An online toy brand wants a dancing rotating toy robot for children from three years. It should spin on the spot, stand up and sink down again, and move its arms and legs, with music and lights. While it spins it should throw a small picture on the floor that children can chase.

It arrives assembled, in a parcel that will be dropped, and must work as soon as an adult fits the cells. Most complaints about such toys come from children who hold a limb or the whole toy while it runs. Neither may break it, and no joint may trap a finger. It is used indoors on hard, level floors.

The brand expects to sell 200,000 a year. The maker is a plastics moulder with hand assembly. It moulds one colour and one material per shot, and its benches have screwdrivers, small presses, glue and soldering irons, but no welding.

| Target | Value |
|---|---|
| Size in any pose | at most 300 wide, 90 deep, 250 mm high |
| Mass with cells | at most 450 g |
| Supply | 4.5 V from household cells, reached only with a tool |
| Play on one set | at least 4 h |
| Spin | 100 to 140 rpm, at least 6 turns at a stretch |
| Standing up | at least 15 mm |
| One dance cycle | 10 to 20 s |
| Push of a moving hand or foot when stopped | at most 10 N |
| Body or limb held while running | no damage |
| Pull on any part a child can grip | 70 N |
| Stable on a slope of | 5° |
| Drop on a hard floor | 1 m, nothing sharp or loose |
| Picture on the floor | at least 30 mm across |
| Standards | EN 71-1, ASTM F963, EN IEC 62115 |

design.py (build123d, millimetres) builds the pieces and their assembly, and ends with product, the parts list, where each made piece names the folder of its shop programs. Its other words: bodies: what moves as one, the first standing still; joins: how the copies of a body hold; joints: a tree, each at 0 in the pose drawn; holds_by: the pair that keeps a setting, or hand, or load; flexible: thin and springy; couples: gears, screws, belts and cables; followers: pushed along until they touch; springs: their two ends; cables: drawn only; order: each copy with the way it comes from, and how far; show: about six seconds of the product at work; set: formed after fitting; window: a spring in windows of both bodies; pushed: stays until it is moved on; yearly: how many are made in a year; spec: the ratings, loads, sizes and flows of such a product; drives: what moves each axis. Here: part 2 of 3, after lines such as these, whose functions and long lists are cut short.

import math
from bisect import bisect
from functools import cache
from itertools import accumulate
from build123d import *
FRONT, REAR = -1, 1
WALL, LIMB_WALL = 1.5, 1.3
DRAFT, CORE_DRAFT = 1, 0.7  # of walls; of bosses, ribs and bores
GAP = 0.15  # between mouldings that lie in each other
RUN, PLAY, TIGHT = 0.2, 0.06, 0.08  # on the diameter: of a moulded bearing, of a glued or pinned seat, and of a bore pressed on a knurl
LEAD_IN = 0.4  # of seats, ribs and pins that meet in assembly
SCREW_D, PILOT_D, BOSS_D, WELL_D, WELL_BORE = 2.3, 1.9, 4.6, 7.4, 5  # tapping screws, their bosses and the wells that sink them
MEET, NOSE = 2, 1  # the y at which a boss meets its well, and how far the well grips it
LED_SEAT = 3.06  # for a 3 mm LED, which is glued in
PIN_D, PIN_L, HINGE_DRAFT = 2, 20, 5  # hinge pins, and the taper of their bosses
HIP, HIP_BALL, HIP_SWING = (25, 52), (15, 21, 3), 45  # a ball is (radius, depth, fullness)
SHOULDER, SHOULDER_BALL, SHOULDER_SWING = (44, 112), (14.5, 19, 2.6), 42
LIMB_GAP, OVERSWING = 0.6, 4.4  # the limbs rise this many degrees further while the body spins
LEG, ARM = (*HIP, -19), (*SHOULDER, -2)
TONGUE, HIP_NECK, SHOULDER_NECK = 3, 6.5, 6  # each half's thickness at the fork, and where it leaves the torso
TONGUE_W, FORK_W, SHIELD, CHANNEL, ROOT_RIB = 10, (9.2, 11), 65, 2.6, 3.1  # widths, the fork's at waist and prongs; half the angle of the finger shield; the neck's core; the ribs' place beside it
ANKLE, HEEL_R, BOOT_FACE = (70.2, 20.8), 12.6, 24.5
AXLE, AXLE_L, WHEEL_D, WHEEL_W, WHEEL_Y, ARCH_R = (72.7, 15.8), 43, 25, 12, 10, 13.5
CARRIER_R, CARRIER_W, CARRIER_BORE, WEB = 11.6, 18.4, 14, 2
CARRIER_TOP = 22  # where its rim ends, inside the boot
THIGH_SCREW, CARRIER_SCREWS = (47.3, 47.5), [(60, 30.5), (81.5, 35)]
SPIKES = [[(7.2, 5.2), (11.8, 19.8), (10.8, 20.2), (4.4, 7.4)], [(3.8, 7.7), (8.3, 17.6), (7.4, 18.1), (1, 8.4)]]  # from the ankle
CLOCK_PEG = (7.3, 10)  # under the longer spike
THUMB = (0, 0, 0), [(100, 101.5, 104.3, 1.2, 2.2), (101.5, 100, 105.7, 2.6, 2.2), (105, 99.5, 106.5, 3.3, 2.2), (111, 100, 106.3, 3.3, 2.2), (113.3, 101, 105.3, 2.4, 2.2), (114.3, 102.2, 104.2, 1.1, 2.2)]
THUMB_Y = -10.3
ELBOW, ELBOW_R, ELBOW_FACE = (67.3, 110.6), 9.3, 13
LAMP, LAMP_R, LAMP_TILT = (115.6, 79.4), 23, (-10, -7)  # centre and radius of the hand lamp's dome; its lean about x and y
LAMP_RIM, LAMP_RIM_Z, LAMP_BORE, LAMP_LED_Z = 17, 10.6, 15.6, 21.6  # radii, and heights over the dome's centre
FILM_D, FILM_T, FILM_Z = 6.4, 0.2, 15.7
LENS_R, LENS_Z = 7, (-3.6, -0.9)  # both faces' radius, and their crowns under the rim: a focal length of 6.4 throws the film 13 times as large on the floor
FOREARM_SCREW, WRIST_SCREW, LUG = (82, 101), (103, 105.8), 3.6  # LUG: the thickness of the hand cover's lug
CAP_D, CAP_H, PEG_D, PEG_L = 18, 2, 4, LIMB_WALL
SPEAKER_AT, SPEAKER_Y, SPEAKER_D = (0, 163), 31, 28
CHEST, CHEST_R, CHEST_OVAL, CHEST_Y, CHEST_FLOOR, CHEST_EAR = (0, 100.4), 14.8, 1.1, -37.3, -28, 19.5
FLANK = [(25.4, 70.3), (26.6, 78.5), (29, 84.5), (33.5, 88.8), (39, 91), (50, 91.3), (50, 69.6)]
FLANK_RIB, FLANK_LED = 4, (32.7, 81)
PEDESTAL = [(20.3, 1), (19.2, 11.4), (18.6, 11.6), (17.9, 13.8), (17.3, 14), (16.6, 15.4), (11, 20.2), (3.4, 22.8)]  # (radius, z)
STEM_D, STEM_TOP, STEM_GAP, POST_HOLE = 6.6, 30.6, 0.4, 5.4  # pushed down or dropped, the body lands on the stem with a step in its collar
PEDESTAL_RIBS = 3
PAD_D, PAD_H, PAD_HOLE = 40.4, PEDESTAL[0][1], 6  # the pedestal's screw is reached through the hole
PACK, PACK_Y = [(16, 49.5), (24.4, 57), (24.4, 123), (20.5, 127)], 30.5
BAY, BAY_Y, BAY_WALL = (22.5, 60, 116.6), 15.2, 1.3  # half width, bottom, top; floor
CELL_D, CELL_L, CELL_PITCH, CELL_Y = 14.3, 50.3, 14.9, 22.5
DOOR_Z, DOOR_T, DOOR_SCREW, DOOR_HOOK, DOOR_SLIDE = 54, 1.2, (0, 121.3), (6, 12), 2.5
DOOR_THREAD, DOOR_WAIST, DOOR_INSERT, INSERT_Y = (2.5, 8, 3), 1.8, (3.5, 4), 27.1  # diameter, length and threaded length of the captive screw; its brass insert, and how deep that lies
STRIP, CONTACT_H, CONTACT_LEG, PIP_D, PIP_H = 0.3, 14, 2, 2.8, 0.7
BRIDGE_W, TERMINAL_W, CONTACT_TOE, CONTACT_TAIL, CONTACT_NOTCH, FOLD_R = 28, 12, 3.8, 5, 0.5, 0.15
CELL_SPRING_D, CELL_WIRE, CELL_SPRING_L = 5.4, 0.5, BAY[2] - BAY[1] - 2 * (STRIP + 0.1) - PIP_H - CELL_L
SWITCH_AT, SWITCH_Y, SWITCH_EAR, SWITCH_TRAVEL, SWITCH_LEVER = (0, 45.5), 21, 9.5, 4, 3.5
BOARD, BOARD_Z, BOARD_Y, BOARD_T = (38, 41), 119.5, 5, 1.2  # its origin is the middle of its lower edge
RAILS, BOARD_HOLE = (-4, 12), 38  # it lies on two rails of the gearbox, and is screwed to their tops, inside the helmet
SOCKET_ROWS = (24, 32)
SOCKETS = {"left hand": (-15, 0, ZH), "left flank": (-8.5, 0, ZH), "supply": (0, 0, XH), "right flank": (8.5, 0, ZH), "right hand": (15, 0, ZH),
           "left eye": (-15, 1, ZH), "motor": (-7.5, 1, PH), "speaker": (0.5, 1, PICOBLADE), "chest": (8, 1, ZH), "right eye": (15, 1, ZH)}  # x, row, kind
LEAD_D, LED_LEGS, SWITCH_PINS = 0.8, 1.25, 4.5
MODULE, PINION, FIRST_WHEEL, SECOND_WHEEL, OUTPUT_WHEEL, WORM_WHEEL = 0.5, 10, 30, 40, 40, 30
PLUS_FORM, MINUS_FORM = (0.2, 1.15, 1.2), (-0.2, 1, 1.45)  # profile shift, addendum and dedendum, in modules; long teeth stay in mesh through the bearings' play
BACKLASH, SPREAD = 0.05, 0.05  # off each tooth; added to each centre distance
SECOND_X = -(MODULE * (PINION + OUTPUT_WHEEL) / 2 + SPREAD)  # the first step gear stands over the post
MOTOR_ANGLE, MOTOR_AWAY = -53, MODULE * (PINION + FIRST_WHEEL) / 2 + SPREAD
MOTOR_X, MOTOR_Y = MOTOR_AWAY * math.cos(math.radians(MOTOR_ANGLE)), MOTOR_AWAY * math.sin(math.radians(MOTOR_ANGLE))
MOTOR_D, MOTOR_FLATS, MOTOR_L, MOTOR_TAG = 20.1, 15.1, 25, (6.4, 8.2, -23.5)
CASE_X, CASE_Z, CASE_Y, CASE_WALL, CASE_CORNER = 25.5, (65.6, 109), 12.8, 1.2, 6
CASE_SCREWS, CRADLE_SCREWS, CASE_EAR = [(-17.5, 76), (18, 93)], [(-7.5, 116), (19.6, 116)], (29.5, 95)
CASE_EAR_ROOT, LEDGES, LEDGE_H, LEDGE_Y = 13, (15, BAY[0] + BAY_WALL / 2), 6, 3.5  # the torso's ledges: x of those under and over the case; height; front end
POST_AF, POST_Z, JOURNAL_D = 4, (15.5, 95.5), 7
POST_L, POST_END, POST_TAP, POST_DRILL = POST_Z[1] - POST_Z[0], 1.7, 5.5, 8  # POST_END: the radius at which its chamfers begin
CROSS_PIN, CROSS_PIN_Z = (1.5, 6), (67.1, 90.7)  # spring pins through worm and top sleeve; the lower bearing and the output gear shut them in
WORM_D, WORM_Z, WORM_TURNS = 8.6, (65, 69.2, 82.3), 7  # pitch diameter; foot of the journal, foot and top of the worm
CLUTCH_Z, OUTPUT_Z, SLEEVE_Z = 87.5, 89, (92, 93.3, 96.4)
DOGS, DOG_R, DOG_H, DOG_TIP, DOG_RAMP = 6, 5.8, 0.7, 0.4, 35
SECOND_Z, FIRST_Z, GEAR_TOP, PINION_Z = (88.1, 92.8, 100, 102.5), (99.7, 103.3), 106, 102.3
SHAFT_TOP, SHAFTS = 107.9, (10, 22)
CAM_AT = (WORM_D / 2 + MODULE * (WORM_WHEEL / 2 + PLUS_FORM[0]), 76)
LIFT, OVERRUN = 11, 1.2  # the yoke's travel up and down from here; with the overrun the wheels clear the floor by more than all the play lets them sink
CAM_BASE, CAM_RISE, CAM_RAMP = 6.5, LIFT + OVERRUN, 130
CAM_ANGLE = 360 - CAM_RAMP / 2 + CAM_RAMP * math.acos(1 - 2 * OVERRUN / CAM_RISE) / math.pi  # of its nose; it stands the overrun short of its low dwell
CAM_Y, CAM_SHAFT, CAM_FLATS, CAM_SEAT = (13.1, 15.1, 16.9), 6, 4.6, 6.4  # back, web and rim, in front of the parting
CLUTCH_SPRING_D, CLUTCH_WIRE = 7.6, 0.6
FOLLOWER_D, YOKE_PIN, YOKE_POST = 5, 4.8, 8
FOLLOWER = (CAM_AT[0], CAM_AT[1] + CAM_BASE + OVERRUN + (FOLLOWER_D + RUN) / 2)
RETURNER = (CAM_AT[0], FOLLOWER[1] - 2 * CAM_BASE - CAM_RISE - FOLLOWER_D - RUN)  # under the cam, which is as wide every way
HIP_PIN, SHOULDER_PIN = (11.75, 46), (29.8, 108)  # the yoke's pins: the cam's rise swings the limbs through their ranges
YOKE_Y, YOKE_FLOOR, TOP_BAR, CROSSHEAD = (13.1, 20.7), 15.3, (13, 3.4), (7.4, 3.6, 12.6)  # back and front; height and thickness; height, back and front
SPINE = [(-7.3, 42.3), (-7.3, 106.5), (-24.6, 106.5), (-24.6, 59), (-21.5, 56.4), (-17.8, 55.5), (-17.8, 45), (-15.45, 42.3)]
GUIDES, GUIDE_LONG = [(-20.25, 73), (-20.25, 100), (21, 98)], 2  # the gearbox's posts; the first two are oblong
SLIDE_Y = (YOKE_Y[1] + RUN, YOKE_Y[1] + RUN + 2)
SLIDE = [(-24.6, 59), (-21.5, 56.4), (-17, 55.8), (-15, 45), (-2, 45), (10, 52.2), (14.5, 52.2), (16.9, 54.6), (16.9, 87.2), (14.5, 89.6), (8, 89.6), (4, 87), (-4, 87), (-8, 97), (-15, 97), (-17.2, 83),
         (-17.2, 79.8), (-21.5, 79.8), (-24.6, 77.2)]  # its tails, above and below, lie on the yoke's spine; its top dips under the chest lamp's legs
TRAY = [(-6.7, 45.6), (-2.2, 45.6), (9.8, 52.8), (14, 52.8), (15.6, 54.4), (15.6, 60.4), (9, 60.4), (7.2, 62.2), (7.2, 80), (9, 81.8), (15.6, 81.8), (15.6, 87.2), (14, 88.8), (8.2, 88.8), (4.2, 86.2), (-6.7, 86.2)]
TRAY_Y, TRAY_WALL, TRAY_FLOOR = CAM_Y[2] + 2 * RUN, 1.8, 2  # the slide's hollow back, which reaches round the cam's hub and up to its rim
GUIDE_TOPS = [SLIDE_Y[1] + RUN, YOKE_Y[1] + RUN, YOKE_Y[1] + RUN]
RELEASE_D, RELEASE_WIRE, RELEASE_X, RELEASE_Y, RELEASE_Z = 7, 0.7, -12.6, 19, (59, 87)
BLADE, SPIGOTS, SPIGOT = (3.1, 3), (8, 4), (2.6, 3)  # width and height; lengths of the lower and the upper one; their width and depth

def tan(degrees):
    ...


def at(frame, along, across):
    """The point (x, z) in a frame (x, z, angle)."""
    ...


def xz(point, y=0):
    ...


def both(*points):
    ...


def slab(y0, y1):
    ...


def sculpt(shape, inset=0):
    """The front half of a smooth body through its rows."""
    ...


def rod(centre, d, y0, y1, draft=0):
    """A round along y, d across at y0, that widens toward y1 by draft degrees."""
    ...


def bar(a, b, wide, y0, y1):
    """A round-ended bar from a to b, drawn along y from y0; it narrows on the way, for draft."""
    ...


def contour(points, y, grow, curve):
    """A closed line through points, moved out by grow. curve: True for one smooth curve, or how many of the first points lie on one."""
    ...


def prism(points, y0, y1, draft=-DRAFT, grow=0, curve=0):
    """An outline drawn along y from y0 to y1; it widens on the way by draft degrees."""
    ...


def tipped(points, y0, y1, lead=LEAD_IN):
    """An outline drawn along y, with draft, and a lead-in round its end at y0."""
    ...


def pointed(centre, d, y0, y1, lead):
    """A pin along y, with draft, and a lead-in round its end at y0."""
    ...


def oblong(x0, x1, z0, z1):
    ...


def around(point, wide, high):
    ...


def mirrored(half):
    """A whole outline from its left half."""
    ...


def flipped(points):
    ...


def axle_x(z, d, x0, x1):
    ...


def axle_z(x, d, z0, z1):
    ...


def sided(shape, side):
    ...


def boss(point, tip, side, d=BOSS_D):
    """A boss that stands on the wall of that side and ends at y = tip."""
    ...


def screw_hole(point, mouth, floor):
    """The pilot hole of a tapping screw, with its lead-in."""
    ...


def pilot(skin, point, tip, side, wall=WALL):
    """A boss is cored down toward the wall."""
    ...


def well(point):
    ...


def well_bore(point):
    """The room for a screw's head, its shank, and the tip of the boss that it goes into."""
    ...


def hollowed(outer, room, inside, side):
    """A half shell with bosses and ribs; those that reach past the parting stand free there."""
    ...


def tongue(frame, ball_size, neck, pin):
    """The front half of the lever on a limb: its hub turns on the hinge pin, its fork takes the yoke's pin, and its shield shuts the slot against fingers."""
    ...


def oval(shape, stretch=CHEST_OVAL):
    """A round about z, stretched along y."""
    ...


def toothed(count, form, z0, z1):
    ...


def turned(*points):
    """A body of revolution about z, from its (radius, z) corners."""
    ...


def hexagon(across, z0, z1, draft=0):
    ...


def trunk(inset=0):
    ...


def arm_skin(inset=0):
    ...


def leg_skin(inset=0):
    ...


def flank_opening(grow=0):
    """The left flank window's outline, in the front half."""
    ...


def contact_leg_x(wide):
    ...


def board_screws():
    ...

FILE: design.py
def make_battery_door():
    """Two tongues slide under the pack's face, and a screw locks them there. Its waist lies in a hole that its thread doesn't pass, so it stays with the door"""
    under = PACK_Y - WALL - 0.1
    with BuildPart() as door:
        add(prism(mirrored([(19.8, DOOR_Z), (PACK[1][0] - 0.3, 58), (PACK[2][0] - 0.3, PACK[2][1]), (PACK[3][0], PACK[3][1] - 0.4)]), PACK_Y, PACK_Y + DOOR_T, -5))
        for s in (1, -1):
            add(prism(oblong(s * DOOR_HOOK[0], s * DOOR_HOOK[1], DOOR_Z, DOOR_Z + 1.5), under - 1.2, PACK_Y, 0))
            add(prism(oblong(s * DOOR_HOOK[0], s * DOOR_HOOK[1], DOOR_Z - DOOR_SLIDE + 0.2, DOOR_Z), under - 1.2, under, 0))
        add([prism(around((0, DOOR_Z + 8 + 2.5 * k), 14, 1.2), PACK_Y + DOOR_T, PACK_Y + DOOR_T + 0.5, -8) for k in range(3)])  # thumb grip
        add(rod(DOOR_SCREW, WELL_D + 0.8, PACK_Y + DOOR_T, PACK_Y + DOOR_T + 2.2, -5).cut(rod(DOOR_SCREW, WELL_BORE + 0.4, PACK_Y + DOOR_T, PACK_Y + 5, DRAFT)))  # sinks the screw's head
        add(rod(DOOR_SCREW, DOOR_WAIST + 0.3, PACK_Y - 1, PACK_Y + 3), mode=Mode.SUBTRACT)
    return door.part


def make_chest_bezel():
    """The rim round the chest window, and the cup behind it that holds the lamp. z = 0 is its floor's front."""
    high = CHEST_FLOOR - CHEST_Y
    with BuildPart() as bezel:
        add(oval(turned((0, -1.4), (CHEST_R + 0.17, -1.4), (CHEST_R, high), (CHEST_R - 1.1, high), (CHEST_R - 1.1, high - 1.4), (CHEST_R - 1.7, high - 1.4), (CHEST_R - 1.8, 0), (0, 0))))
        with BuildSketch(Plane.XY.offset(-1.4)):
            SlotCenterToCenter(2 * CHEST_EAR, 6)
        extrude(amount=1.4)
        Cone(2.8, 2.6, 1.6, align=(Align.CENTER, Align.CENTER, Align.MIN))
        Hole(LED_SEAT / 2)
        with Locations((CHEST_EAR, 0), (-CHEST_EAR, 0)):
            Hole(SCREW_D / 2 + 0.1)
    return bezel.part


def make_chest_lens():
    r, high = CHEST_R - 1.15, 2.6
    with BuildPart() as round_lens:
        with BuildSketch(Plane.XZ):
            with BuildLine():
                Polyline((0, high), (0, 0), (r - 0.3, 0), (r, 0.3), (r, 1.4))
                TangentArc((0, high), (r, 1.4), tangent=(1, 0))
            make_face()
        revolve(axis=Axis.Z)
    with BuildPart() as lens:
        add(oval(round_lens.part))
        spots = [(3 * i, 3 * j, math.hypot(3 * i, 3 * j / CHEST_OVAL)) for i in range(-4, 5) for j in range(-4, 5)]
        with Locations(*[(x, y, high - (high - 1.4) * (out / r) ** 2) for x, y, out in spots if out < r - 1.6]):  # dots
            Cone(1.3, 0.3, 1)
    return lens.part


def flank_tabs():
    return [prism(oblong(x, 46, z0, z1), 1, -wide, 0) for x, wide, z0, z1 in ((26.8, 19, FLANK[0][1] - 2.8, FLANK[0][1] + 2), (28, 4, FLANK[-2][1] - 2, FLANK[-2][1] + 2.8))]


def make_flank_window():
    """The left one. Its tabs lie behind the seam of the torso."""
    x, z = FLANK_LED
    with BuildPart() as half:
        add(trunk(0.4))
        add([trunk(-0.2) & slab(-FLANK_RIB * (k + 0.25), -FLANK_RIB * (k + 0.75)) for k in range(7)])
        add(flank_opening(-GAP), mode=Mode.INTERSECT)
        add(trunk(WALL + 0.3), mode=Mode.SUBTRACT)
        add([(trunk(WALL + 0.1) & tab).cut(trunk(WALL + 1.4)) for tab in flank_tabs()])
    with BuildPart() as window:
        add(half.part)
        mirror(about=Plane.XZ)
        add(axle_x(z, 5.2, x + 1, x + 5.6))
        add(axle_x(z, LED_SEAT, x, x + 5.3), mode=Mode.SUBTRACT)
    return window.part


def contact_pips(wide):
    return [(x, CELL_Y - BAY_Y) for x in ([-CELL_PITCH / 2, CELL_PITCH / 2] if wide == BRIDGE_W else [0])]


def contact_outline(wide, legs):
    """The plate, with its two legs of these lengths."""
    edge, x, half = wide / 2, contact_leg_x(wide), CONTACT_LEG / 2
    return [(edge, 0), (edge, CONTACT_H), (-edge, CONTACT_H), (-edge, 0), *(p for mid, long in zip((-x, x), legs) for p in ((mid - half, 0), (mid - half, -long), (mid + half, -long), (mid + half, 0)))]


def contact(wide, legs, folded=()):
    """A plate with a pip for each cell, which meets its plus end or centres its spring. y = 0 is the bay's floor, behind which its legs are folded over"""
    pip, root = Solid.make_cone(PIP_D / 2 + PIP_H, PIP_D / 2, PIP_H), BAY_WALL - FOLD_R + 0.02
    hinge = Axis((0, -root, STRIP + FOLD_R), (-1, 0, 0))
    with BuildPart() as plate:
        with BuildSketch():
            Polygon(*contact_outline(wide, [root if s in folded else long for s, long in zip((-1, 1), legs)]), align=None)
        extrude(amount=STRIP)
        add([pip.moved(Pos(x, y, STRIP)) for x, y in contact_pips(wide)])
        add([pip.moved(Pos(x, y, 0)) for x, y in contact_pips(wide)], mode=Mode.SUBTRACT)
        for s in folded:
            end = Face(Wire.make_polygon([(x, -root, z) for x, z in around((s * contact_leg_x(wide), STRIP / 2), CONTACT_LEG, STRIP)]))
            add([Solid.revolve(end, 90, hinge), Solid.extrude(end, (0, root + math.pi / 2 * (FOLD_R + STRIP / 2) - CONTACT_TOE, 0)).rotate(hinge, 90)])
    return plate.part


def make_bridge_contact():
    return contact(BRIDGE_W, (CONTACT_TOE, CONTACT_TOE), (-1, 1))


def make_terminal():
    """Its longer leg stays straight, and takes the lead."""
    return contact(TERMINAL_W, (CONTACT_TOE, CONTACT_TAIL), (-1,))


def board_holes():
    return [(-x, BOARD_HOLE) for x in RAILS]


def make_board():
    with BuildPart() as board:
        with BuildSketch():
            Rectangle(*BOARD, align=(Align.CENTER, Align.MIN))
            with Locations(*board_holes()):
                Circle(1.25, mode=Mode.SUBTRACT)
            for x, row, (pitch, hole, *_) in SOCKETS.values():
                with Locations((x, SOCKET_ROWS[row])), GridLocations(pitch, 0, 2, 1):
                    Circle(hole / 2, mode=Mode.SUBTRACT)
        extrude(amount=BOARD_T)
    return board.part


# ---------------------------------------------------------------- limbs
def cap_socket(centre, face, side):
    return rod(centre, PEG_D, side * (face + 1), side * (face - PEG_L - 1))


def shoulder_rib(point, web=WEB):
    """A cross rib on a front boss, against which a web is clamped."""
    return prism(around(point, WELL_D, 1.1), MEET - NOSE - web, -40, CORE_DRAFT)


def root_ribs(frame, start, end, side):
    """Two ribs carry the tongue's neck on into the limb"""
    return [prism([at(frame, *p) for p in oblong(start, end, s * ROOT_RIB - 0.5, s * ROOT_RIB + 0.5)], side * 1.3, side * 25, CORE_DRAFT) for s in (1, -1)]


def channel(frame, end, neck, side, grow=0):
    """Cores a tongue's neck out."""
    return prism([at(frame, *p) for p in oblong(6, end, -CHANNEL / 2, CHANNEL / 2)], -side, side * (neck - 2 + grow), -CORE_DRAFT, grow)


def arm_notches(side, grow=0):
    """Half holes in the palm for the lamp's lug and leads, and the leads' channel through the tongue."""
    if side == FRONT:
        lug = LUG - WEB / 2
        palm = prism(oblong(103, 114.4, 96, 108), 1, THUMB_Y - 0.1 - grow, grow=grow) & rod(LAMP, 2 * (LAMP_R + WALL + 0.9 + grow), 2, -20, -DRAFT)
    else:
        lug = WEB / 2
        palm = prism(oblong(110, 116, 98, 105.5), -1, 6.6 + grow, grow=grow)
    return [prism(oblong(WRIST_SCREW[0] - 3, 111, 96, 104), -side, side * (lug + 0.2 + grow), 0, grow), palm, channel(ARM, 19, SHOULDER_NECK, side, grow)]


def lead_exit():
    return prism([at(ARM, *p) for p in oblong(6.1, 10.5, 0.1 - CHANNEL / 2, CHANNEL / 2 - 0.1)], SHOULDER_NECK - 2.1, SHOULDER_NECK + 1, 3)


def arm(side):
    screws = [FOREARM_SCREW, WRIST_SCREW]
    inside = [*(boss(p, MEET, FRONT) for p in screws), shoulder_rib(WRIST_SCREW, LUG)] if side == FRONT else [*map(well, screws)]
    with BuildPart() as half:
        add(hollowed(sided(arm_skin(), side), sided(arm_skin(LIMB_WALL), side), [*inside, *root_ribs(ARM, SHOULDER_BALL[0], 21, side)], side))
        add(sided(tongue(ARM, SHOULDER_BALL, SHOULDER_NECK, SHOULDER_PIN), side))
        if side == FRONT:
            add(sculpt(THUMB).moved(Pos(0, THUMB_Y, 0)))
        add([n.cut(*inside) for n in arm_notches(side)], mode=Mode.SUBTRACT)
        add(cap_socket(ELBOW, ELBOW_FACE, side), mode=Mode.SUBTRACT)
        if side == FRONT:
            add([pilot(arm_skin, p, MEET, FRONT, LIMB_WALL) for p in screws], mode=Mode.SUBTRACT)
        else:
            add([*map(well_bore, screws), lead_exit()], mode=Mode.SUBTRACT)
    return half.part


def wheel_arch(side, grow=0):
    floor = side * (WHEEL_Y + WHEEL_W + 0.5 + grow)
    return rod(AXLE, 2 * (ARCH_R + grow), floor, -side, DRAFT).fuse(prism(oblong(AXLE[0] - ARCH_R - 4, AXLE[0], 5, AXLE[1] + 1.3), floor, -side, DRAFT, grow))


def leg_notches(side, grow=0):
    return [wheel_arch(side, grow), channel(LEG, HIP_BALL[0] + LIMB_GAP, HIP_NECK, side, grow)]


def leg(side):
    screws = [THIGH_SCREW, *CARRIER_SCREWS]
    inside = [*(boss(p, MEET, FRONT) for p in screws), *map(shoulder_rib, CARRIER_SCREWS)] if side == FRONT else [*map(well, screws)]
    with BuildPart() as half:
        add(hollowed(sided(leg_skin(), side), sided(leg_skin(LIMB_WALL), side), [*inside, *root_ribs(LEG, HIP_BALL[0], 22.5, side)], side))
        add(sided(tongue(LEG, HIP_BALL, HIP_NECK, HIP_PIN), side))
        add([*leg_notches(side), cap_socket(ANKLE, BOOT_FACE, side)], mode=Mode.SUBTRACT)
        if side == FRONT:
            clock = (ANKLE[0] + CLOCK_PEG[0], ANKLE[1] + CLOCK_PEG[1])
            add([*(pilot(leg_skin, p, MEET, FRONT, LIMB_WALL) for p in screws), rod(clock, 1.6, -BOOT_FACE - 1, WALL + 0.5 - BOOT_FACE)], mode=Mode.SUBTRACT)
        else:
            add([*map(well_bore, screws)], mode=Mode.SUBTRACT)
    return half.part


@cache
def make_left_arm_front():
    return arm(FRONT)


@cache
def make_left_arm_rear():
    return arm(REAR)


@cache
def make_left_leg_front():
    return leg(FRONT)


@cache
def make_left_leg_rear():
    return leg(REAR)


def make_right_arm_front():
    return mirror(make_left_arm_front(), Plane.YZ)


def make_right_arm_rear():
    return mirror(make_left_arm_rear(), Plane.YZ)


def make_right_leg_front():
    return mirror(make_left_leg_front(), Plane.YZ)


def make_right_leg_rear():
    return mirror(make_left_leg_rear(), Plane.YZ)


def make_joint_cap():
    with BuildPart() as cap:
        Cone(CAP_D / 2, CAP_D / 2 - 0.15, CAP_H, align=(Align.CENTER, Align.CENTER, Align.MIN))
        fillet(cap.edges().group_by(Axis.Z)[-1], 1.2)
        add(turned((0, CAP_H), (4.2, CAP_H), (3.8, CAP_H + 0.6), (0, CAP_H + 0.6)))
        add(turned((0, 0.8), ((PEG_D - PLAY) / 2, 0.8), ((PEG_D - PLAY) / 2, 0.4 - PEG_L), (PEG_D / 2 - 0.3, -PEG_L), (0, -PEG_L)))
        add([turned((0, 0.8), (0.85, 0.8), (0.95, -PEG_L), (0, -PEG_L)), turned((PEG_D / 2 + 0.6, 0), (CAP_D / 2 - 1.3, 0), (CAP_D / 2 - 1.8, 0.8), (PEG_D / 2 + 0.8, 0.8))], mode=Mode.SUBTRACT)
    return cap.part


def make_left_ankle_trim():
    with BuildPart() as trim:
        add(make_joint_cap())
        with BuildSketch():
            for spike in SPIKES:
                Polygon(*spike, align=None)
            Circle(CAP_D / 2 - 1, mode=Mode.SUBTRACT)
        extrude(amount=1.2)
        with Locations(CLOCK_PEG):
            Cylinder(0.75, PEG_L, align=(Align.CENTER, Align.CENTER, Align.MAX))
    return trim.part


def make_right_ankle_trim():
    return mirror(make_left_ankle_trim(), Plane.YZ)


def lamp_place(s=1):
    return Pos(s * LAMP[0], 0, LAMP[1]) * Rot(LAMP_TILT[0], s * LAMP_TILT[1], 0)


def lug_plane():
    """The arm's parting through the wrist screw, as the left hand cover sees it; its y is as near the cover's axis as can be."""
    back = lamp_place().inverse()
    centre, normal = (back * Pos(xz(WRIST_SCREW))).position, (back * Pos(xz(LAMP, -1))).position
    return Plane(centre, x_dir=Vector(0, 0, 1).cross(normal), z_dir=normal)


def lug_eye(grow=0):
    centre = lug_plane().origin
    return rod((centre.X, centre.Z), BOSS_D + 0.6 + grow, centre.Y + 3, centre.Y - 4)


def make_left_hand_cover():
    wall, gate, seat = LIMB_WALL, FILM_D / 2 + 0.05, FILM_Z + FILM_T
    mouth, edge, root, inner = ((x, math.sqrt(r ** 2 - x ** 2)) for x, r in ((2.6, LAMP_R), (13.5, LAMP_R), (gate + 1.2, LAMP_R - wall), (13.5, LAMP_R - wall)))
    with BuildPart() as lug:  # the wrist screw's boss passes through it
        with BuildSketch(lug_plane()) as outline:
            Circle(3.8)
            Polygon((-3.8, 0), (-4, -9), (4, -9), (3.8, 0), align=None)
        extrude(outline.sketch, -WEB / 2)
        extrude(outline.sketch, (WEB / 2 - LUG) / lug_plane().z_dir.Y, dir=(0, -1, 0))  # the way of the mould's slide
        add(lug_eye(), mode=Mode.SUBTRACT)
        Sphere(LAMP_R - wall / 2, mode=Mode.SUBTRACT)
    with BuildPart() as cover:
        with BuildSketch(Plane.XZ):
            with BuildLine():
                RadiusArc(mouth, edge, LAMP_R)
                Spline(edge, (LAMP_RIM - 0.05, LAMP_RIM_Z + 1.5), tangents=((edge[1], -edge[0]), (0.04, -1)))
                Polyline((LAMP_RIM - 0.05, LAMP_RIM_Z + 1.5), (LAMP_RIM, LAMP_RIM_Z), (LAMP_BORE, LAMP_RIM_Z), (LAMP_BORE, LAMP_RIM_Z + 1.6), (LAMP_BORE - 0.5, LAMP_RIM_Z + 1.6), (LAMP_BORE - 0.8, 14.6), inner)
                RadiusArc(inner, root, wall - LAMP_R)
                Polyline(root, (gate + 1.1, FILM_Z - 1.5), (gate + 0.2, FILM_Z - 1.5), (gate, FILM_Z - 0.5), (gate, seat), (LED_SEAT / 2 + 0.2, seat))  # the film's gate
                Polyline((LED_SEAT / 2 + 0.2, seat), (LED_SEAT / 2, LAMP_LED_Z - 3), (LED_SEAT / 2, LAMP_LED_Z - 1), (2.4, LAMP_LED_Z - 1), mouth)  # the lamp's seat
            make_face()
        revolve(axis=Axis.Z)
        add(lug.part)
    return cover.part


def make_right_hand_cover():
    return mirror(make_left_hand_cover(), Plane.YZ)


def make_hand_lens():
    """A shallow dish with the projector's objective in its middle. The barrel behind that holds the film in its gate, in focus."""
    r, barrel, top = LAMP_BORE - 0.05, FILM_D / 2, FILM_Z - LAMP_RIM_Z
    outer, inner = ((x, z + s * (LENS_R - math.sqrt(LENS_R ** 2 - x ** 2))) for x, z, s in zip((barrel, barrel - 1.25), LENS_Z, (1, -1)))
    with BuildPart() as lens:
        with BuildSketch(Plane.XZ):
            with BuildLine():
                Polyline((r - 1.4, 1.1), (r - 1.3, 1.6), (r - 0.3, 1.6), (r, 1.3), (r, 0))
                Polyline((r, 0), (9.6, -1.2), (9.2, -1.8), (8.2, -1.9), (7.8, -1.5), (4.6, -1.8), (4.4, -4), (3.4, -4), outer)
                TangentArc((0, LENS_Z[0]), outer, tangent=(1, 0))
                Line((0, LENS_Z[0]), (0, LENS_Z[1]))
                TangentArc((0, LENS_Z[1]), inner, tangent=(1, 0))
                Polyline(inner, (barrel - 1.15, top), (barrel - 0.1, top), (barrel, -0.7))
                TangentArc((barrel, -0.7), (r - 1.4, 1.1), tangent=(1, tan(3)))
            make_face()
        revolve(axis=Axis.Z)
    return lens.part


def make_film():
    with BuildPart() as film:
        Cylinder(FILM_D / 2, FILM_T, align=(Align.CENTER, Align.CENTER, Align.MIN))
    return film.part


def make_wheel():
    r = WHEEL_D / 2
    with BuildPart() as wheel:
        Cone(r, r - 0.15, WHEEL_W, align=(Align.CENTER, Align.CENTER, Align.MIN))
        fillet(wheel.edges().group_by(Axis.Z)[-1], 0.5)
        add(turned((2.3, 0), (r - 1.1, 0), (r - 1.3, WHEEL_W - 1.9), (r - 2, WHEEL_W - 1.2), (2.5, WHEEL_W - 1.2)), mode=Mode.SUBTRACT)
        add(turned((0, 0), (1.3, 0), ((PIN_D - TIGHT) / 2, 0.5), ((PIN_D - TIGHT) / 2, WHEEL_W), (0, WHEEL_W)), mode=Mode.SUBTRACT)
    return wheel.part


def make_axle():
    """Knurled where the wheels sit."""
    with BuildPart() as axle:
        Cylinder(PIN_D / 2, AXLE_L)
        chamfer(axle.edges().filter_by(GeomType.CIRCLE), 0.25)
    return axle.part


def make_wheel_carrier():
    """The block between a heel's two wheels; its web lies on two screw bosses."""
    with BuildPart() as carrier:
        with BuildSketch(Plane.XZ):
            with Locations(ANKLE):
                Circle(CARRIER_R - 0.5)
            for screw in CARRIER_SCREWS:
                SlotCenterPoint(((ANKLE[0] + screw[0]) / 2, (ANKLE[1] + screw[1]) / 2), screw, WELL_D)
            with Locations(*CARRIER_SCREWS):
                Circle(BOSS_D / 2 + 0.08, mode=Mode.SUBTRACT)
        extrude(amount=WEB / 2)
        add(rod(ANKLE, 2 * CARRIER_R, 0, -CARRIER_W / 2, -DRAFT).cut(rod(ANKLE, 2 * CARRIER_R - 2.5, 0, -CARRIER_W, DRAFT), prism(around((ANKLE[0], CARRIER_TOP + HEEL_R), 2 * HEEL_R, 2 * HEEL_R), -WEB / 2, -CARRIER_W, DRAFT)))
        add(rod(AXLE, 5, 0, 0.2 - WHEEL_Y, -DRAFT))
        add([rod(AXLE, PIN_D + RUN, 0, -CARRIER_W), rod(AXLE, PIN_D + RUN, -CARRIER_BORE / 2, -WHEEL_Y, 5)], mode=Mode.SUBTRACT)
        mirror(about=Plane.XZ)
    return carrier.part


# ---------------------------------------------------------------- pedestal, and the drive
def make_pedestal():
    floor = POST_Z[0]
    with BuildPart() as pedestal:
        with BuildSketch(Plane.XZ):
            with BuildLine():
                Polyline(*PEDESTAL[:6])
                ThreePointArc(*PEDESTAL[5:])
                Polyline(PEDESTAL[-1], (STEM_D / 2 - 0.1, STEM_TOP), (0, STEM_TOP), (0, floor - 2), (2.3, floor - 2), (2.5, PAD_H), (3.7, PAD_H), (3.9, 20.9))
                ThreePointArc((3.9, 20.9), (10.2, 18.6), (15.4, 14.1))
                Polyline((15.4, 14.1), (17.4, 10.8), (18.6, PAD_H), PEDESTAL[0])
            make_face()
        revolve(axis=Axis.Z)
        rib = Solid.make_loft([Wire.make_polygon([(3, -half, z), (19.6, -half, z), (19.6, half, z), (3, half, z)]) for half, z in ((0.55, PAD_H), (0.74, 22))], ruled=True)
        rib &= turned((0, 0), (19.2, 0), (17.9, 11), (15.9, 14.8), (10.6, 19.4), (3.6, 21.8), (0, 21.8))
        with PolarLocations(0, PEDESTAL_RIBS, 15):
            add(rib)
        add([hexagon(POST_AF + PLAY, floor, floor + 7), hexagon(POST_AF + PLAY, floor + 7, STEM_TOP, CORE_DRAFT), axle_z(0, 2.2, floor - 3, floor + 1)], mode=Mode.SUBTRACT)
    return pedestal.part


def make_pad():
    with BuildPart() as pad:
        Cylinder(PAD_D / 2, PAD_H, align=(Align.CENTER, Align.CENTER, Align.MIN))
        Hole(PAD_HOLE / 2)
    return pad.part


def cross_hole(z, fit=0.05):
    return rod((0, z), CROSS_PIN[0] + fit, -JOURNAL_D, JOURNAL_D)


def make_post():
    with BuildPart() as post:
        add(hexagon(POST_AF, 0, POST_L))
        add(turned((0, 0), (POST_END, 0), (POST_END + 1, 1), (POST_END + 1, POST_L - 1), (POST_END, POST_L), (0, POST_L)), mode=Mode.INTERSECT)
        add(turned((0, 0), (1, 0), (1, POST_TAP), (0.8, POST_TAP), (0.8, POST_DRILL - 0.5), (0, POST_DRILL)), mode=Mode.SUBTRACT)  # M2
        add([cross_hole(z - POST_Z[0], 0) for z in CROSS_PIN_Z], mode=Mode.SUBTRACT)
    return post.part


def make_worm():
    """One right-hand start, on the sleeve that is the post's lower journal. z = 0 is level with the wheel."""
    foot, low, top = (z - CAM_AT[1] for z in WORM_Z)
    lead, r = math.pi * MODULE, WORM_D / 2
    start = -WORM_TURNS // 2 * lead + lead / 2
    gap = [(r + h, lead / 4 + 2 * BACKLASH + h * tan(20)) for h in (-1.2 * MODULE, 1.2 * MODULE)]
    profile = Face(Wire.make_polygon([(x, 0, start + s * half) for (x, half), s in ((gap[0], -1), (gap[1], -1), (gap[1], 1), (gap[0], 1))]))
    groove = Solid.sweep(profile, Wire([Edge.make_helix(lead, lead, r, (0, 0, start))]), is_frenet=True)
    with BuildPart() as worm:
        add(turned((0, foot), (JOURNAL_D / 2 - 0.3, foot), (JOURNAL_D / 2, foot + 0.3), (JOURNAL_D / 2, low), (r + 0.9 * MODULE, low), (r + 0.9 * MODULE, top), (3.1, top), (3.05, top + 1.5), (0, top + 1.5)))
        for k in range(WORM_TURNS):
            add(groove.moved(Pos(0, 0, k * lead)), mode=Mode.SUBTRACT)
        add([hexagon(POST_AF + PLAY, foot, top + 2), cross_hole(CROSS_PIN_Z[0] - CAM_AT[1])], mode=Mode.SUBTRACT)
    return worm.part


def dogs(grow):
    return [Solid.make_cone(DOG_TIP + DOG_H / tan(DOG_RAMP) + grow, DOG_TIP + grow, DOG_H + grow).moved(Rot(0, 0, 360 * k / DOGS) * Pos(DOG_R, 0, 0)) for k in range(DOGS)]


def make_clutch_plate():
    """Presses the output gear on the top sleeve's dogs. Its bore is round: it carries no torque, and so slides freely."""
    with BuildPart() as plate:
        add(turned((0, -2), (3.05, -2), (3.1, 0), (5, 0), (5, OUTPUT_Z - CLUTCH_Z), (0, OUTPUT_Z - CLUTCH_Z)))
        Hole(POST_AF / 2 + 2 * RUN)
    return plate.part


def make_output_gear():
    """When the robot is held, it rides off the dogs, down the top sleeve's round foot."""
    with BuildPart() as gear:
        add(toothed(OUTPUT_WHEEL, MINUS_FORM, 0, SLEEVE_Z[0] - OUTPUT_Z))
        Hole((JOURNAL_D + RUN) / 2)
        add(dogs(0.04), mode=Mode.SUBTRACT)
    return gear.part


def make_top_sleeve():
    """The post's upper journal. The output gear turns on its foot and drives the dogs under its flange."""
    low, high, top = (z - OUTPUT_Z for z in SLEEVE_Z)
    r, flange = JOURNAL_D / 2, DOG_R + 1.6
    with BuildPart() as sleeve:
        add(turned((0, 0.15), (r - 0.2, 0.15), (r, 0.35), (r, low), (flange, low), (flange, high - 0.2), (5.2, high - 0.2), (5, high), (r, high), (r, top - 0.3), (r - 0.3, top), (0, top)))
        add([dog.moved(Pos(0, 0, low) * Rot(180, 0, 0)) for dog in dogs(0)])
        add([hexagon(POST_AF + PLAY, 0, POST_Z[1] - OUTPUT_Z), cross_hole(CROSS_PIN_Z[1] - OUTPUT_Z)], mode=Mode.SUBTRACT)
    return sleeve.part


def make_second_gear():
    foot, pinion, low, high = (z - SECOND_Z[0] for z in SECOND_Z)
    with BuildPart() as gear:
        add(toothed(PINION, PLUS_FORM, foot, pinion))
        add(turned((0, pinion), (3.1, pinion), (3.2, low), (2.3, high), (2.2, GEAR_TOP - SECOND_Z[0]), (0, GEAR_TOP - SECOND_Z[0])))
        add(toothed(SECOND_WHEEL, MINUS_FORM, low, high))
        Hole(PIN_D / 2 + 0.07)
    return gear.part


def make_first_gear():
    with BuildPart() as gear:
        add(toothed(PINION, PLUS_FORM, 0, FIRST_Z[1] - FIRST_Z[0]))
        add(toothed(FIRST_WHEEL, MINUS_FORM, FIRST_Z[1] - FIRST_Z[0], GEAR_TOP - FIRST_Z[0]))
        Hole(PIN_D / 2 + 0.07)
    return gear.part


def make_pinion():
    with BuildPart() as pinion:
        add(toothed(PINION, PLUS_FORM, 0, 4.2))
        Hole((PIN_D - TIGHT) / 2)
    return pinion.part


def cam_flats(grow):
    """The end of the cam's shaft, from z = 0 on."""
    with BuildPart() as end:
        with BuildSketch():
            Circle((CAM_SHAFT - 0.3 + grow) / 2)
            Rectangle(CAM_SHAFT, CAM_FLATS + grow, mode=Mode.INTERSECT)
        extrude(amount=CAM_SEAT, taper=CORE_DRAFT)
    return end.part


def make_worm_wheel():
    """With its shaft; z points to the robot's front, where the cam sits on two flats."""
    r, end = CAM_SHAFT / 2, CAM_Y[0] + CAM_SEAT
    with BuildPart() as wheel:
        add(toothed(WORM_WHEEL, PLUS_FORM, -2, 2).moved(Rot(0, 0, 180 / WORM_WHEEL - CAM_ANGLE)))
        add(turned((0, -CASE_Y), (r - 0.1, -CASE_Y), (r, -2.6), (4, -2.6), (4, 2.6), (r, 2.6), (r - 0.1, CAM_Y[0]), (0, CAM_Y[0])))
        add(cam_flats(0).moved(Pos(0, 0, CAM_Y[0])))
        add([turned((0, 7), (0.8, 7), (PILOT_D / 2, end), (0, end)), turned((0, -CASE_Y), (1.7, -CASE_Y), (1.4, 5.5), (0, 5.5))], mode=Mode.SUBTRACT)
    return wheel.part


def cam_outline(inset):
    """Harmonic ramps between two equal dwells; the nose points to +x."""
    points = []
    for degrees in range(-180, 180, 5):
        turn, ramp = math.radians(degrees), min(max((abs(degrees) - 90) / CAM_RAMP + 0.5, 0), 1) * math.pi
        r = CAM_BASE + FOLLOWER_D / 2 + CAM_RISE * (1 + math.cos(ramp)) / 2
        rate = -math.copysign(CAM_RISE / 2 * math.sin(ramp) * 180 / CAM_RAMP, degrees)
        out, on = Vector(math.cos(turn), math.sin(turn)), Vector(-math.sin(turn), math.cos(turn))
        points.append(out * r - (out * r - on * rate).normalized() * (FOLLOWER_D / 2 + inset))
    return Face(Wire([Edge.make_spline(points, periodic=True)]))


def make_cam():
    """Its hub bears the slide, and its nose carries the washer that keeps the slide on."""
    web, front, hub, nose = (y - CAM_Y[0] for y in (*CAM_Y[1:], YOKE_Y[1], GUIDE_TOPS[0]))
    with BuildPart() as cam:
        add(Solid.extrude(cam_outline(0), (0, 0, front)))
        add(Solid.extrude(cam_outline(1.3).moved(Pos(0, 0, web)), (0, 0, front)), mode=Mode.SUBTRACT)
        add(turned((0, web), (4.1, web), (4, hub), (BOSS_D / 2, hub), (BOSS_D / 2, nose), (0, nose)))
        add([cam_flats(PLAY), axle_z(0, SCREW_D + 0.2, 0, nose)], mode=Mode.SUBTRACT)
    return cam.part


def guide_slot(guide, long, wide, y0, y1):
    """The slot for a post that is drawn out upright by long."""
    return bar((guide[0], guide[1] + long / 2 + OVERRUN), (guide[0], guide[1] - long / 2 - LIFT), wide, y0, y1)

def yoke_pockets(grow=0):
    """All that is open to the front: the spring's window with its lead-in, the ways for the slide's blades, the guides' slots, and what is cored out."""
    front, floor, (_, back, face) = -YOKE_Y[1], grow - YOKE_FLOOR, CROSSHEAD
    way, reach, core = BLADE[0] + 0.25, BLADE[1] + CAM_RISE + 0.2, 2 - grow
    (x, low), (_, upper), _ = GUIDES
    window = oblong(RELEASE_X - RELEASE_D / 2 - 0.15, RELEASE_X + RELEASE_D / 2 + 0.15, *RELEASE_Z)
    pockets = [(window, floor, 0.07), (oblong(RELEASE_X - way / 2, RELEASE_X + way / 2, RELEASE_Z[0] - reach, RELEASE_Z[1] + reach), floor, 0.06),
               (oblong(x - 2.4, x + 2.4, low + OVERRUN + 5.2, upper - LIFT - 5.2), floor, 0)]
    mouth = Solid.make_loft([contour([(px, pz + math.copysign(more, pz - sum(RELEASE_Z) / 2)) for px, pz in window], y, 0.1 + grow, 0) for y, more in ((front, LEAD_IN), (front + 2 * LEAD_IN, -0.1))], ruled=True)
    cored = [prism(oblong(SPINE[0][0] - 0.3, HIP_PIN[0] + 5, HIP_PIN[1] - 5, HIP_PIN[1] + 5), front, grow - face, -CORE_DRAFT, grow),
             prism(oblong(SPINE[0][0], HIP_PIN[0] + 1.8, HIP_PIN[1] - 1.7, HIP_PIN[1] + 1.7), -face, -back - core, -CORE_DRAFT, grow),
             prism(around((RELEASE_X, HIP_PIN[1] + 0.2), way - 0.3, 3.2), -YOKE_FLOOR, -back - core, -CORE_DRAFT, grow),
             *(rod(p, YOKE_POST - 4 + 2 * grow, front, -back - core, -DRAFT) for p in both(SHOULDER_PIN)),
             *(rod(p, 1.6 + 2 * grow, -back - core - 0.5, TONGUE - 1 + grow, -CORE_DRAFT) for p in both(HIP_PIN, SHOULDER_PIN))]
    slots = [*(guide_slot(p, GUIDE_LONG, BOSS_D + 0.6 + 2 * grow, front, grow - YOKE_Y[0]) for p in GUIDES[:2]), guide_slot(GUIDES[2], 0, BOSS_D + 1 + 2 * grow, front, front + TOP_BAR[1] + grow)]
    return [*(prism(outline, front, y, -CORE_DRAFT, more + grow) for outline, y, more in pockets), mouth, *cored, *slots]


def make_yoke():
    """Runs up and down on the gearbox's three posts. Its four pins swing arms and legs together. A limb forced against another loads pin and fork directly: they bear 150 N, or 30 at a hand."""
    front, behind_bar, (high, back, _) = -YOKE_Y[1], TOP_BAR[1] - YOKE_Y[1], CROSSHEAD
    with BuildPart() as yoke:
        add(prism(SPINE, front, -YOKE_Y[0], -CORE_DRAFT))
        add(prism(oblong(SPINE[-1][0], HIP_PIN[0] + high / 2, SPINE[0][1], SPINE[0][1] + high), front, -back, -CORE_DRAFT))
        add(bar(*both(SHOULDER_PIN), TOP_BAR[0], front, behind_bar))
        add(bar((GUIDES[2][0], SHOULDER_PIN[1]), (GUIDES[2][0], GUIDES[2][1] - LIFT), BOSS_D + 4.6, front, behind_bar))
        add([rod(p, YOKE_POST, behind_bar, -back, -DRAFT) for p in both(SHOULDER_PIN)])
        add([pointed(p, YOKE_PIN - 0.1, TONGUE + 0.8, -back, 1) for p in both(HIP_PIN, SHOULDER_PIN)])
        add(yoke_pockets(), mode=Mode.SUBTRACT)
    return yoke.part


def release_trough(d, beyond):
    return axle_z(RELEASE_X, d, RELEASE_Z[0] - beyond, RELEASE_Z[1] + beyond).moved(Pos(0, -RELEASE_Y, 0))


def spigots(grow=0):
    """The outlines of the two stubs on which the release spring sits."""
    return [around((RELEASE_X, z + s * long / 2), SPIGOT[0] + 2 * grow, long + 2 * grow) for z, s, long in zip(RELEASE_Z, (1, -1), SPIGOTS)]


def spigot_windows(grow=0):
    """Through these the mould forms the spigots' fronts."""
    return [prism(outline, -RELEASE_Y - SPIGOT[1] / 2, -30, DRAFT, 0.05 + grow) for outline in spigots()]


def tray_pocket(grow=0):
    """The hollow of the slide's back, open to the front."""
    return prism(TRAY, -SLIDE_Y[1], grow - TRAY_Y - TRAY_FLOOR, grow=grow - TRAY_WALL)


def make_cam_slide():
    """Its two pins stand on a stiff back and ride on the cam, and its two blades hold the release spring on their spigots. When the limbs are held or forced, they only squeeze the spring."""
    back, front = (-y for y in SLIDE_Y)
    with BuildPart() as slide:
        add(prism(SLIDE, back, front))
        add(prism(TRAY, back, -TRAY_Y))
        add(release_trough(RELEASE_D + 2.8, 1) & slab(front, -30))
        add([release_trough(RELEASE_D + 0.4, 0), guide_slot(GUIDES[0], GUIDE_LONG, BOSS_D + 0.35, front, back), guide_slot(CAM_AT, 0, BOSS_D + 0.8, front, back), tray_pocket()], mode=Mode.SUBTRACT)
        add([tipped(around((RELEASE_X, z + s * BLADE[1] / 2), BLADE[0] - 0.13, BLADE[1] - 0.13), -YOKE_FLOOR - RUN, back, 0.3) for z, s in zip(RELEASE_Z, (-1, 1))])
        add([prism(outline, -RELEASE_Y - SPIGOT[1] / 2, SPIGOT[1] / 2 - RELEASE_Y, 0) for outline in spigots(0.05)])
        add(spigot_windows(), mode=Mode.SUBTRACT)
        for pin in FOLLOWER, RETURNER:
            add(pointed(pin, FOLLOWER_D - 0.1, -CAM_Y[0] - 0.2, -TRAY_Y, 0.8))
            add(rod(pin, 1.8, -CAM_Y[0] - 1.8, front, DRAFT), mode=Mode.SUBTRACT)
    return slide.part


def case_skin(inset, side):
    outline = mirrored([(CASE_X - CASE_CORNER, CASE_Z[0]), (CASE_X, CASE_Z[0] + CASE_CORNER), (CASE_X, CASE_Z[1])])
    return prism(outline, 0, side * (CASE_Y - inset), grow=-inset)


def cradle(inset):
    """The motor's pocket in the front half, inset from its outer face."""
    wide = MOTOR_D / 2 + 0.15 + CASE_WALL
    return prism(oblong(MOTOR_X - wide, MOTOR_X + wide, CASE_Z[1] - CASE_WALL - 0.15, CASE_Z[1] + MOTOR_L + CASE_WALL + 0.2), 0, MOTOR_Y - MOTOR_FLATS / 2 - 0.05 - CASE_WALL + inset, -CORE_DRAFT, -inset)


def case_seats(grow=0):
    """Half holes in the seam for the post's journals and the gear shafts; their mouths are chamfered."""
    seats = [(0, (JOURNAL_D + RUN) / 2 + grow, CASE_Z[0] - 1, WORM_Z[1]), (0, (JOURNAL_D + RUN) / 2, SLEEVE_Z[1], SLEEVE_Z[2]),
             *((x, PIN_D / 2 + 0.02, SHAFT_TOP - length - 0.1, SHAFT_TOP + 0.1) for x, length in zip((0, SECOND_X), SHAFTS))]
    return [axle_z(x, 2 * r, z0, z1).fuse(Solid.extrude(Face(Wire.make_polygon([(x + r + LEAD_IN, 0, z0), (x, r - 0.1, z0), (x - r - LEAD_IN, 0, z0), (x, 0.1 - r, z0)])), (0, 0, z1 - z0))) for x, r, z0, z1 in seats]


def motor_notches(grow=0):
    """For the motor's front bearing, and for its rear bearing and terminals."""
    top = CASE_Z[1] + MOTOR_L
    return [prism(around((MOTOR_X, CASE_Z[1] - 1), 6.4, 4), 1, MOTOR_Y - 3.3 - grow, grow=grow + 0.1), prism(around((MOTOR_X, top), 2 * MOTOR_TAG[0] + 3.2, 7.6), 1, MOTOR_Y - MOTOR_FLATS / 2 - 2, grow=grow)]


def case_half(side):
    ribs = [(-6, 6, CASE_Z[0], WORM_Z[1] - 0.3), (-6.5, 6.5, SLEEVE_Z[1] + 0.1, SLEEVE_Z[2] - 0.9), (-3.5, 2.6, SLEEVE_Z[2] + 0.6, FIRST_Z[0] - 0.25),
            (SECOND_X - 3.5, SECOND_X + 3.5, SHAFT_TOP - SHAFTS[1] - 1, SECOND_Z[0] - 0.25), (SECOND_X - 3.5, 2.6, GEAR_TOP + 0.25, CASE_Z[1])]
    inside = [*(tipped(oblong(*r), 0, side * 20, 0.3) for r in ribs), boss(CAM_AT, side * 2.75, side, CAM_SHAFT + 2.6)]
    inside += [boss(p, MEET, FRONT) for p in CASE_SCREWS] if side == FRONT else [*map(well, CASE_SCREWS)]
    return hollowed(case_skin(0, side), case_skin(CASE_WALL, side), inside, side).cut(*case_seats(), rod(CAM_AT, CAM_SHAFT + 0.3, side * 2, side * 14, -CORE_DRAFT), rod(CAM_AT, CAM_SHAFT, side * 3.3, side * 2.7, 40))


def make_gearbox_front():
    with BuildPart() as case:
        add(case_half(FRONT))
        add(cradle(0).cut(case_skin(CASE_WALL / 2, FRONT)))
        add([rod(p, BOSS_D + 0.3, 0, -8.5, -DRAFT) for p in CRADLE_SCREWS])
        add([bar((x, z - GUIDE_LONG / 2), (x, z + GUIDE_LONG / 2), BOSS_D + 0.2, -CASE_Y, -top) for (x, z), top in zip(GUIDES[:2], GUIDE_TOPS)])
        add([rod(GUIDES[2], BOSS_D, -GUIDE_TOPS[2], -CASE_Y, CORE_DRAFT), prism(around(GUIDES[2], 8.2, 1.4), TOP_BAR[1] + RUN - YOKE_Y[1], -CASE_Y, DRAFT)])
        add(cradle(CASE_WALL), mode=Mode.SUBTRACT)
        add(motor_notches(), mode=Mode.SUBTRACT)
        add([*(screw_hole(p, MEET, CASE_WALL - CASE_Y) for p in CASE_SCREWS), *(screw_hole(p, 0, -7.4) for p in CRADLE_SCREWS), *(screw_hole(p, -top, 0.2 - CASE_Y) for p, top in zip(GUIDES, GUIDE_TOPS))], mode=Mode.SUBTRACT)
    return case.part


def make_gearbox_rear():
    ear_outline = [(x, CASE_EAR[1] + z) for x, z in ((CASE_X - 0.5, -CASE_EAR_ROOT / 2), (CASE_EAR[0] + 1.5, -2.6), (CASE_EAR[0] + 1.5, 2.6), (CASE_X - 0.5, CASE_EAR_ROOT / 2))]
    with BuildPart() as case:
        add(case_half(REAR))
        with BuildSketch(Plane.XZ):  # the lid of the motor's pocket
            with Locations((MOTOR_X, CASE_Z[1] - 0.5)):
                Rectangle(MOTOR_D + 0.3 + 2 * CASE_WALL, MOTOR_L - 2, align=(Align.CENTER, Align.MIN))
            SlotCenterPoint(((CRADLE_SCREWS[0][0] + CRADLE_SCREWS[1][0]) / 2, CRADLE_SCREWS[0][1]), CRADLE_SCREWS[1], 5.6)
            Polygon(*oblong(RAILS[0] - BOSS_D / 2 + 0.4, RAILS[1] + BOSS_D / 2 - 0.4, CASE_Z[1] - 0.5, BOARD_Z + BOARD_HOLE), align=None)  # the board's bracket
            Polygon(*oblong(RAILS[0] + 2.5, RAILS[1] - 2.5, CASE_Z[1] + MOTOR_L, BOARD_Z + BOARD_HOLE - 3), align=None, mode=Mode.SUBTRACT)
            with Locations(*both(CASE_EAR)):  # ears for the torso's posts
                Circle(3.2)
            for ear in ear_outline, flipped(ear_outline)[::-1]:
                Polygon(*ear, align=None)
        extrude(amount=-CASE_WALL)
        for x, z in board_screws():
            add([prism(oblong(x - 0.6, x + 0.6, CASE_Z[1] - 0.5, z), BOARD_Y, CASE_WALL, CORE_DRAFT), rod((x, z), BOSS_D, BOARD_Y, 0, CORE_DRAFT)])
            add(screw_hole((x, z), BOARD_Y, 0), mode=Mode.SUBTRACT)
        add(prism(around((MOTOR_X, CASE_Z[1] + 10), 9, 14), 0, MOTOR_Y + MOTOR_FLATS / 2, 0))  # presses on the motor's flat
        add([*map(well_bore, CASE_SCREWS), *(rod(p, SCREW_D + 0.2, -1, CASE_Y + 1) for p in [*CRADLE_SCREWS, *both(CASE_EAR)])], mode=Mode.SUBTRACT)
    return case.part


def coil(d, wire, length):
    with BuildPart() as spring:
        Cylinder(d / 2, length, align=(Align.CENTER, Align.CENTER, Align.MIN))
        Hole(d / 2 - wire)
    return spring.part


def make_clutch_spring():
    return coil(CLUTCH_SPRING_D, CLUTCH_WIRE, CLUTCH_Z - WORM_Z[2])


def make_cell_spring():
    return coil(CELL_SPRING_D, CELL_WIRE, CELL_SPRING_L)


def make_release_spring():
    return coil(RELEASE_D, RELEASE_WIRE, RELEASE_Z[1] - RELEASE_Z[0])


# ---------------------------------------------------------------- bought parts
def tapping_screw(length, head=4.4):
    with BuildPart() as screw:
        r = SCREW_D / 2
        add(turned((0, -length), (0.25, -length), (r, 1.8 - length), (r, 0), (head / 2, 0), (head / 2, 0.6), (2.2, 0.7), (2.2, 1.1), (1.45, 1.9), (0, 1.9)))
        with BuildSketch(Plane.XY.offset(1.9)):
            Rectangle(2.3, 0.55)
            Rectangle(0.55, 2.3)
        extrude(amount=-1.1, mode=Mode.SUBTRACT)
    return screw.part


def make_pedestal_screw():
    with BuildPart() as screw:
        add(turned((0, -6), (0.75, -6), (1, -5.76), (1, 0), (2, 0), (2, 0.7), (1.2, 1.6), (0, 1.6)))
        with BuildSketch(Plane.XY.offset(1.6)):
            Rectangle(2, 0.5)
            Rectangle(0.5, 2)
        extrude(amount=-1, mode=Mode.SUBTRACT)
    return screw.part


def make_door_screw():
    """Captive, with the pan head of ISO 7045."""
    (d, length, thread), waist = DOOR_THREAD, DOOR_WAIST / 2
    with BuildPart() as screw:
        add(turned((0, -length), (d / 2 - 0.3, -length), (d / 2, 0.3 - length), (d / 2, thread - length), (waist, thread - length), (waist, 0), (d, 0), (d, 0.9), (1.45, 2.1), (0, 2.1)))
        with BuildSketch(Plane.XY.offset(2.1)):
            Rectangle(2.5, 0.6)
            Rectangle(0.6, 2.5)
        extrude(amount=-1.2, mode=Mode.SUBTRACT)
    return screw.part


def make_door_insert():
    with BuildPart() as insert:
        Cylinder(DOOR_INSERT[0] / 2, DOOR_INSERT[1], align=(Align.CENTER, Align.CENTER, Align.MAX))
        Hole(DOOR_THREAD[0] / 2)
    return insert.part


def dowel(d, length):
    with BuildPart() as pin:
        Cylinder(d / 2, length, align=(Align.CENTER, Align.CENTER, Align.MIN))
        chamfer(pin.edges().filter_by(GeomType.CIRCLE), d / 10)
    return pin.part


def make_cross_pin():
    """ISO 8752, as it sits in the post."""
    with BuildPart() as pin:
        add(dowel(*CROSS_PIN))
        Hole(CROSS_PIN[0] / 2 - 0.3)
        Box(0.18, CROSS_PIN[0], CROSS_PIN[1], align=(Align.CENTER, Align.MIN, Align.MIN), mode=Mode.SUBTRACT)
    return pin.part


def make_cell():
    """IEC LR6; the plus end is up."""
    with BuildPart() as cell:
        Cylinder(CELL_D / 2, CELL_L - 1.2, align=(Align.CENTER, Align.CENTER, Align.MIN))
        chamfer(cell.edges().filter_by(GeomType.CIRCLE), 0.4)
        Cylinder(2.55, CELL_L, align=(Align.CENTER, Align.CENTER, Align.MIN))
    return cell.part


def make_led():
    with BuildPart() as led:
        Cylinder(1.5, 5.16, align=(Align.CENTER, Align.CENTER, Align.MIN))
        fillet(led.edges().group_by(Axis.Z)[-1], 1.4)
        Cylinder(1.9, 1, align=(Align.CENTER, Align.CENTER, Align.MIN))
        with Locations((LED_LEGS, 0), (-LED_LEGS, 0)):
            Box(0.5, 0.5, 4, align=(Align.CENTER, Align.CENTER, Align.MAX))
    return led.part


def make_motor():
    """Size 130: the can's front lies on z = 0, the shaft points to +z, and the terminals stand on the +y flat."""
    top = Align.CENTER, Align.CENTER, Align.MAX
    with BuildPart() as motor:
        with BuildSketch():
            Circle(MOTOR_D / 2)
            Rectangle(MOTOR_D + 1, MOTOR_FLATS, mode=Mode.INTERSECT)
        extrude(amount=-MOTOR_L)
        fillet(motor.faces().sort_by(Axis.Z)[-1].edges(), 0.9)
        Cylinder(6.15 / 2, 1.7, align=(Align.CENTER, Align.CENTER, Align.MIN))
        with Locations((0, 0, -MOTOR_L)):
            Cylinder(5, 2.3, align=top)
        with Locations((0, MOTOR_FLATS / 2, MOTOR_TAG[2])):
            Box(8.5, 1.4, 3, align=(Align.CENTER, Align.MIN, Align.CENTER))
        with Locations((0, *MOTOR_TAG[1:])):
            Box(2 * MOTOR_TAG[0] + 1.6, 0.2, 2)
        Hole(1.02)
    return motor.part


def make_motor_shaft():
    with BuildPart() as shaft:
        with Locations((0, 0, 9.4)):
            Cylinder(1, 38, align=(Align.CENTER, Align.CENTER, Align.MAX))
        chamfer(shaft.edges().filter_by(GeomType.CIRCLE), 0.2)
    return shaft.part


def make_speaker():
    """Basket, gasket, magnet and solder tags; the rim's front lies on z = 0."""
    r = SPEAKER_D / 2
    with BuildPart() as speaker:
        add(turned((0, -2.6), (10.6, -2.6), (r - 2.8, -0.6), (r - 2, -0.6), (r - 2, 0), (r, 0), (r, -1.1), (r - 2.3, -1.1), (11.2, -3.1), (6.75, -3.1), (6.75, -4.6), (6.3, -5), (0, -5)))
        with PolarLocations(8.9, 6):
            Hole(1.1)
        with Locations((0, -8.9, -3.1)):
            Box(5.2, 3.6, 0.7, align=(Align.CENTER, Align.CENTER, Align.MAX))
    return speaker.part


def make_speaker_cone():
    r = SPEAKER_D / 2
    with BuildPart() as cone:
        add(turned((0, -0.8), (4.8, -2), (r - 4.8, -0.6), (r - 2.02, -0.6), (r - 2.02, -0.35), (r - 4.8, -0.35), (4.8, -1.75), (0, -0.55)))
    return cone.part


def make_switch():
    """The plate lies on z = 0, the body below it."""
    with BuildPart() as switch:
        with BuildSketch():
            RectangleRounded(2 * SWITCH_EAR + 4.6, 7, 1)
            with Locations((SWITCH_EAR, 0), (-SWITCH_EAR, 0)):
                Circle(1.25, mode=Mode.SUBTRACT)
        extrude(amount=0.5)
        Box(13.6, 6.6, 6.5, align=(Align.CENTER, Align.CENTER, Align.MAX))
        Box(SWITCH_LEVER + SWITCH_TRAVEL + 0.1, SWITCH_LEVER + 0.1, 6, mode=Mode.SUBTRACT)
        with Locations((0, 0, -6.5)), GridLocations(SWITCH_PINS, 0, 3, 1):
            Box(0.5, 2, 3.5, align=(Align.CENTER, Align.CENTER, Align.MAX))
    return switch.part


def make_switch_lever():
    with BuildPart() as lever:
        with Locations((-SWITCH_TRAVEL / 2, 0, -2.95)):
            Box(SWITCH_LEVER, SWITCH_LEVER, 12.5, align=(Align.CENTER, Align.CENTER, Align.MIN))
    return lever.part


def socket(kind):
    """Two ways, upright; it stands on z = 0."""
    pitch, hole, wide, deep, high, _ = kind
    with BuildPart() as housing:
        Box(wide, deep, high, align=(Align.CENTER, Align.CENTER, Align.MIN))
        with Locations((0, 0, 1.2)):
            Box(wide - 1, deep - 1.1, high, align=(Align.CENTER, Align.CENTER, Align.MIN), mode=Mode.SUBTRACT)
            Box(1.2, deep, high, align=(Align.CENTER, Align.MIN, Align.MIN), mode=Mode.SUBTRACT)  # key
        with GridLocations(pitch, 0, 2, 1):
            Cylinder(hole / 2 - 0.06, 2.7, align=(Align.CENTER, Align.CENTER, Align.MAX))
    return housing.part


def plug(kind):
    *_, wide, deep, _, top = kind
    with BuildPart() as housing:
        with Locations((0, 0, 1.2)):
            Box(wide - 0.97, deep - 1.07, top - 1.2, align=(Align.CENTER, Align.CENTER, Align.MIN))
            Box(1.1, deep / 2 - 0.05, top - 1.2, align=(Align.CENTER, Align.MIN, Align.MIN))
    return housing.part


# ---------------------------------------------------------------- places
def put(point, y, side):
    """At a point and depth, with the piece's z toward that side."""
    return Pos(xz(point, y)) * Rot(-90 * side, 0, 0)


def meshing(phase, driver, follower, bearing):
    """The turn of a gear that meshes with one turned by phase, and stands at that bearing from it."""
    return bearing + 180 + 180 / follower - (phase - bearing) * driver / follower


SIDES = {"left": 1, "right": -1}
SECOND_PHASE = meshing(0, OUTPUT_WHEEL, PINION, 180)
FIRST_PHASE = meshing(SECOND_PHASE, SECOND_WHEEL, PINION, 0)
PINION_PHASE = meshing(FIRST_PHASE, FIRST_WHEEL, PINION, MOTOR_ANGLE)
MOTOR_PLACE = Pos(MOTOR_X, MOTOR_Y, CASE_Z[1]) * Rot(180, 0, 0)
BOARD_PLACE = Pos(0, BOARD_Y, BOARD_Z) * Rot(0, 0, 180) * Rot(90, 0, 0)
SOCKET_PLACES = {name: BOARD_PLACE * Pos(x, SOCKET_ROWS[row], BOARD_T) for name, (x, row, _) in SOCKETS.items()}
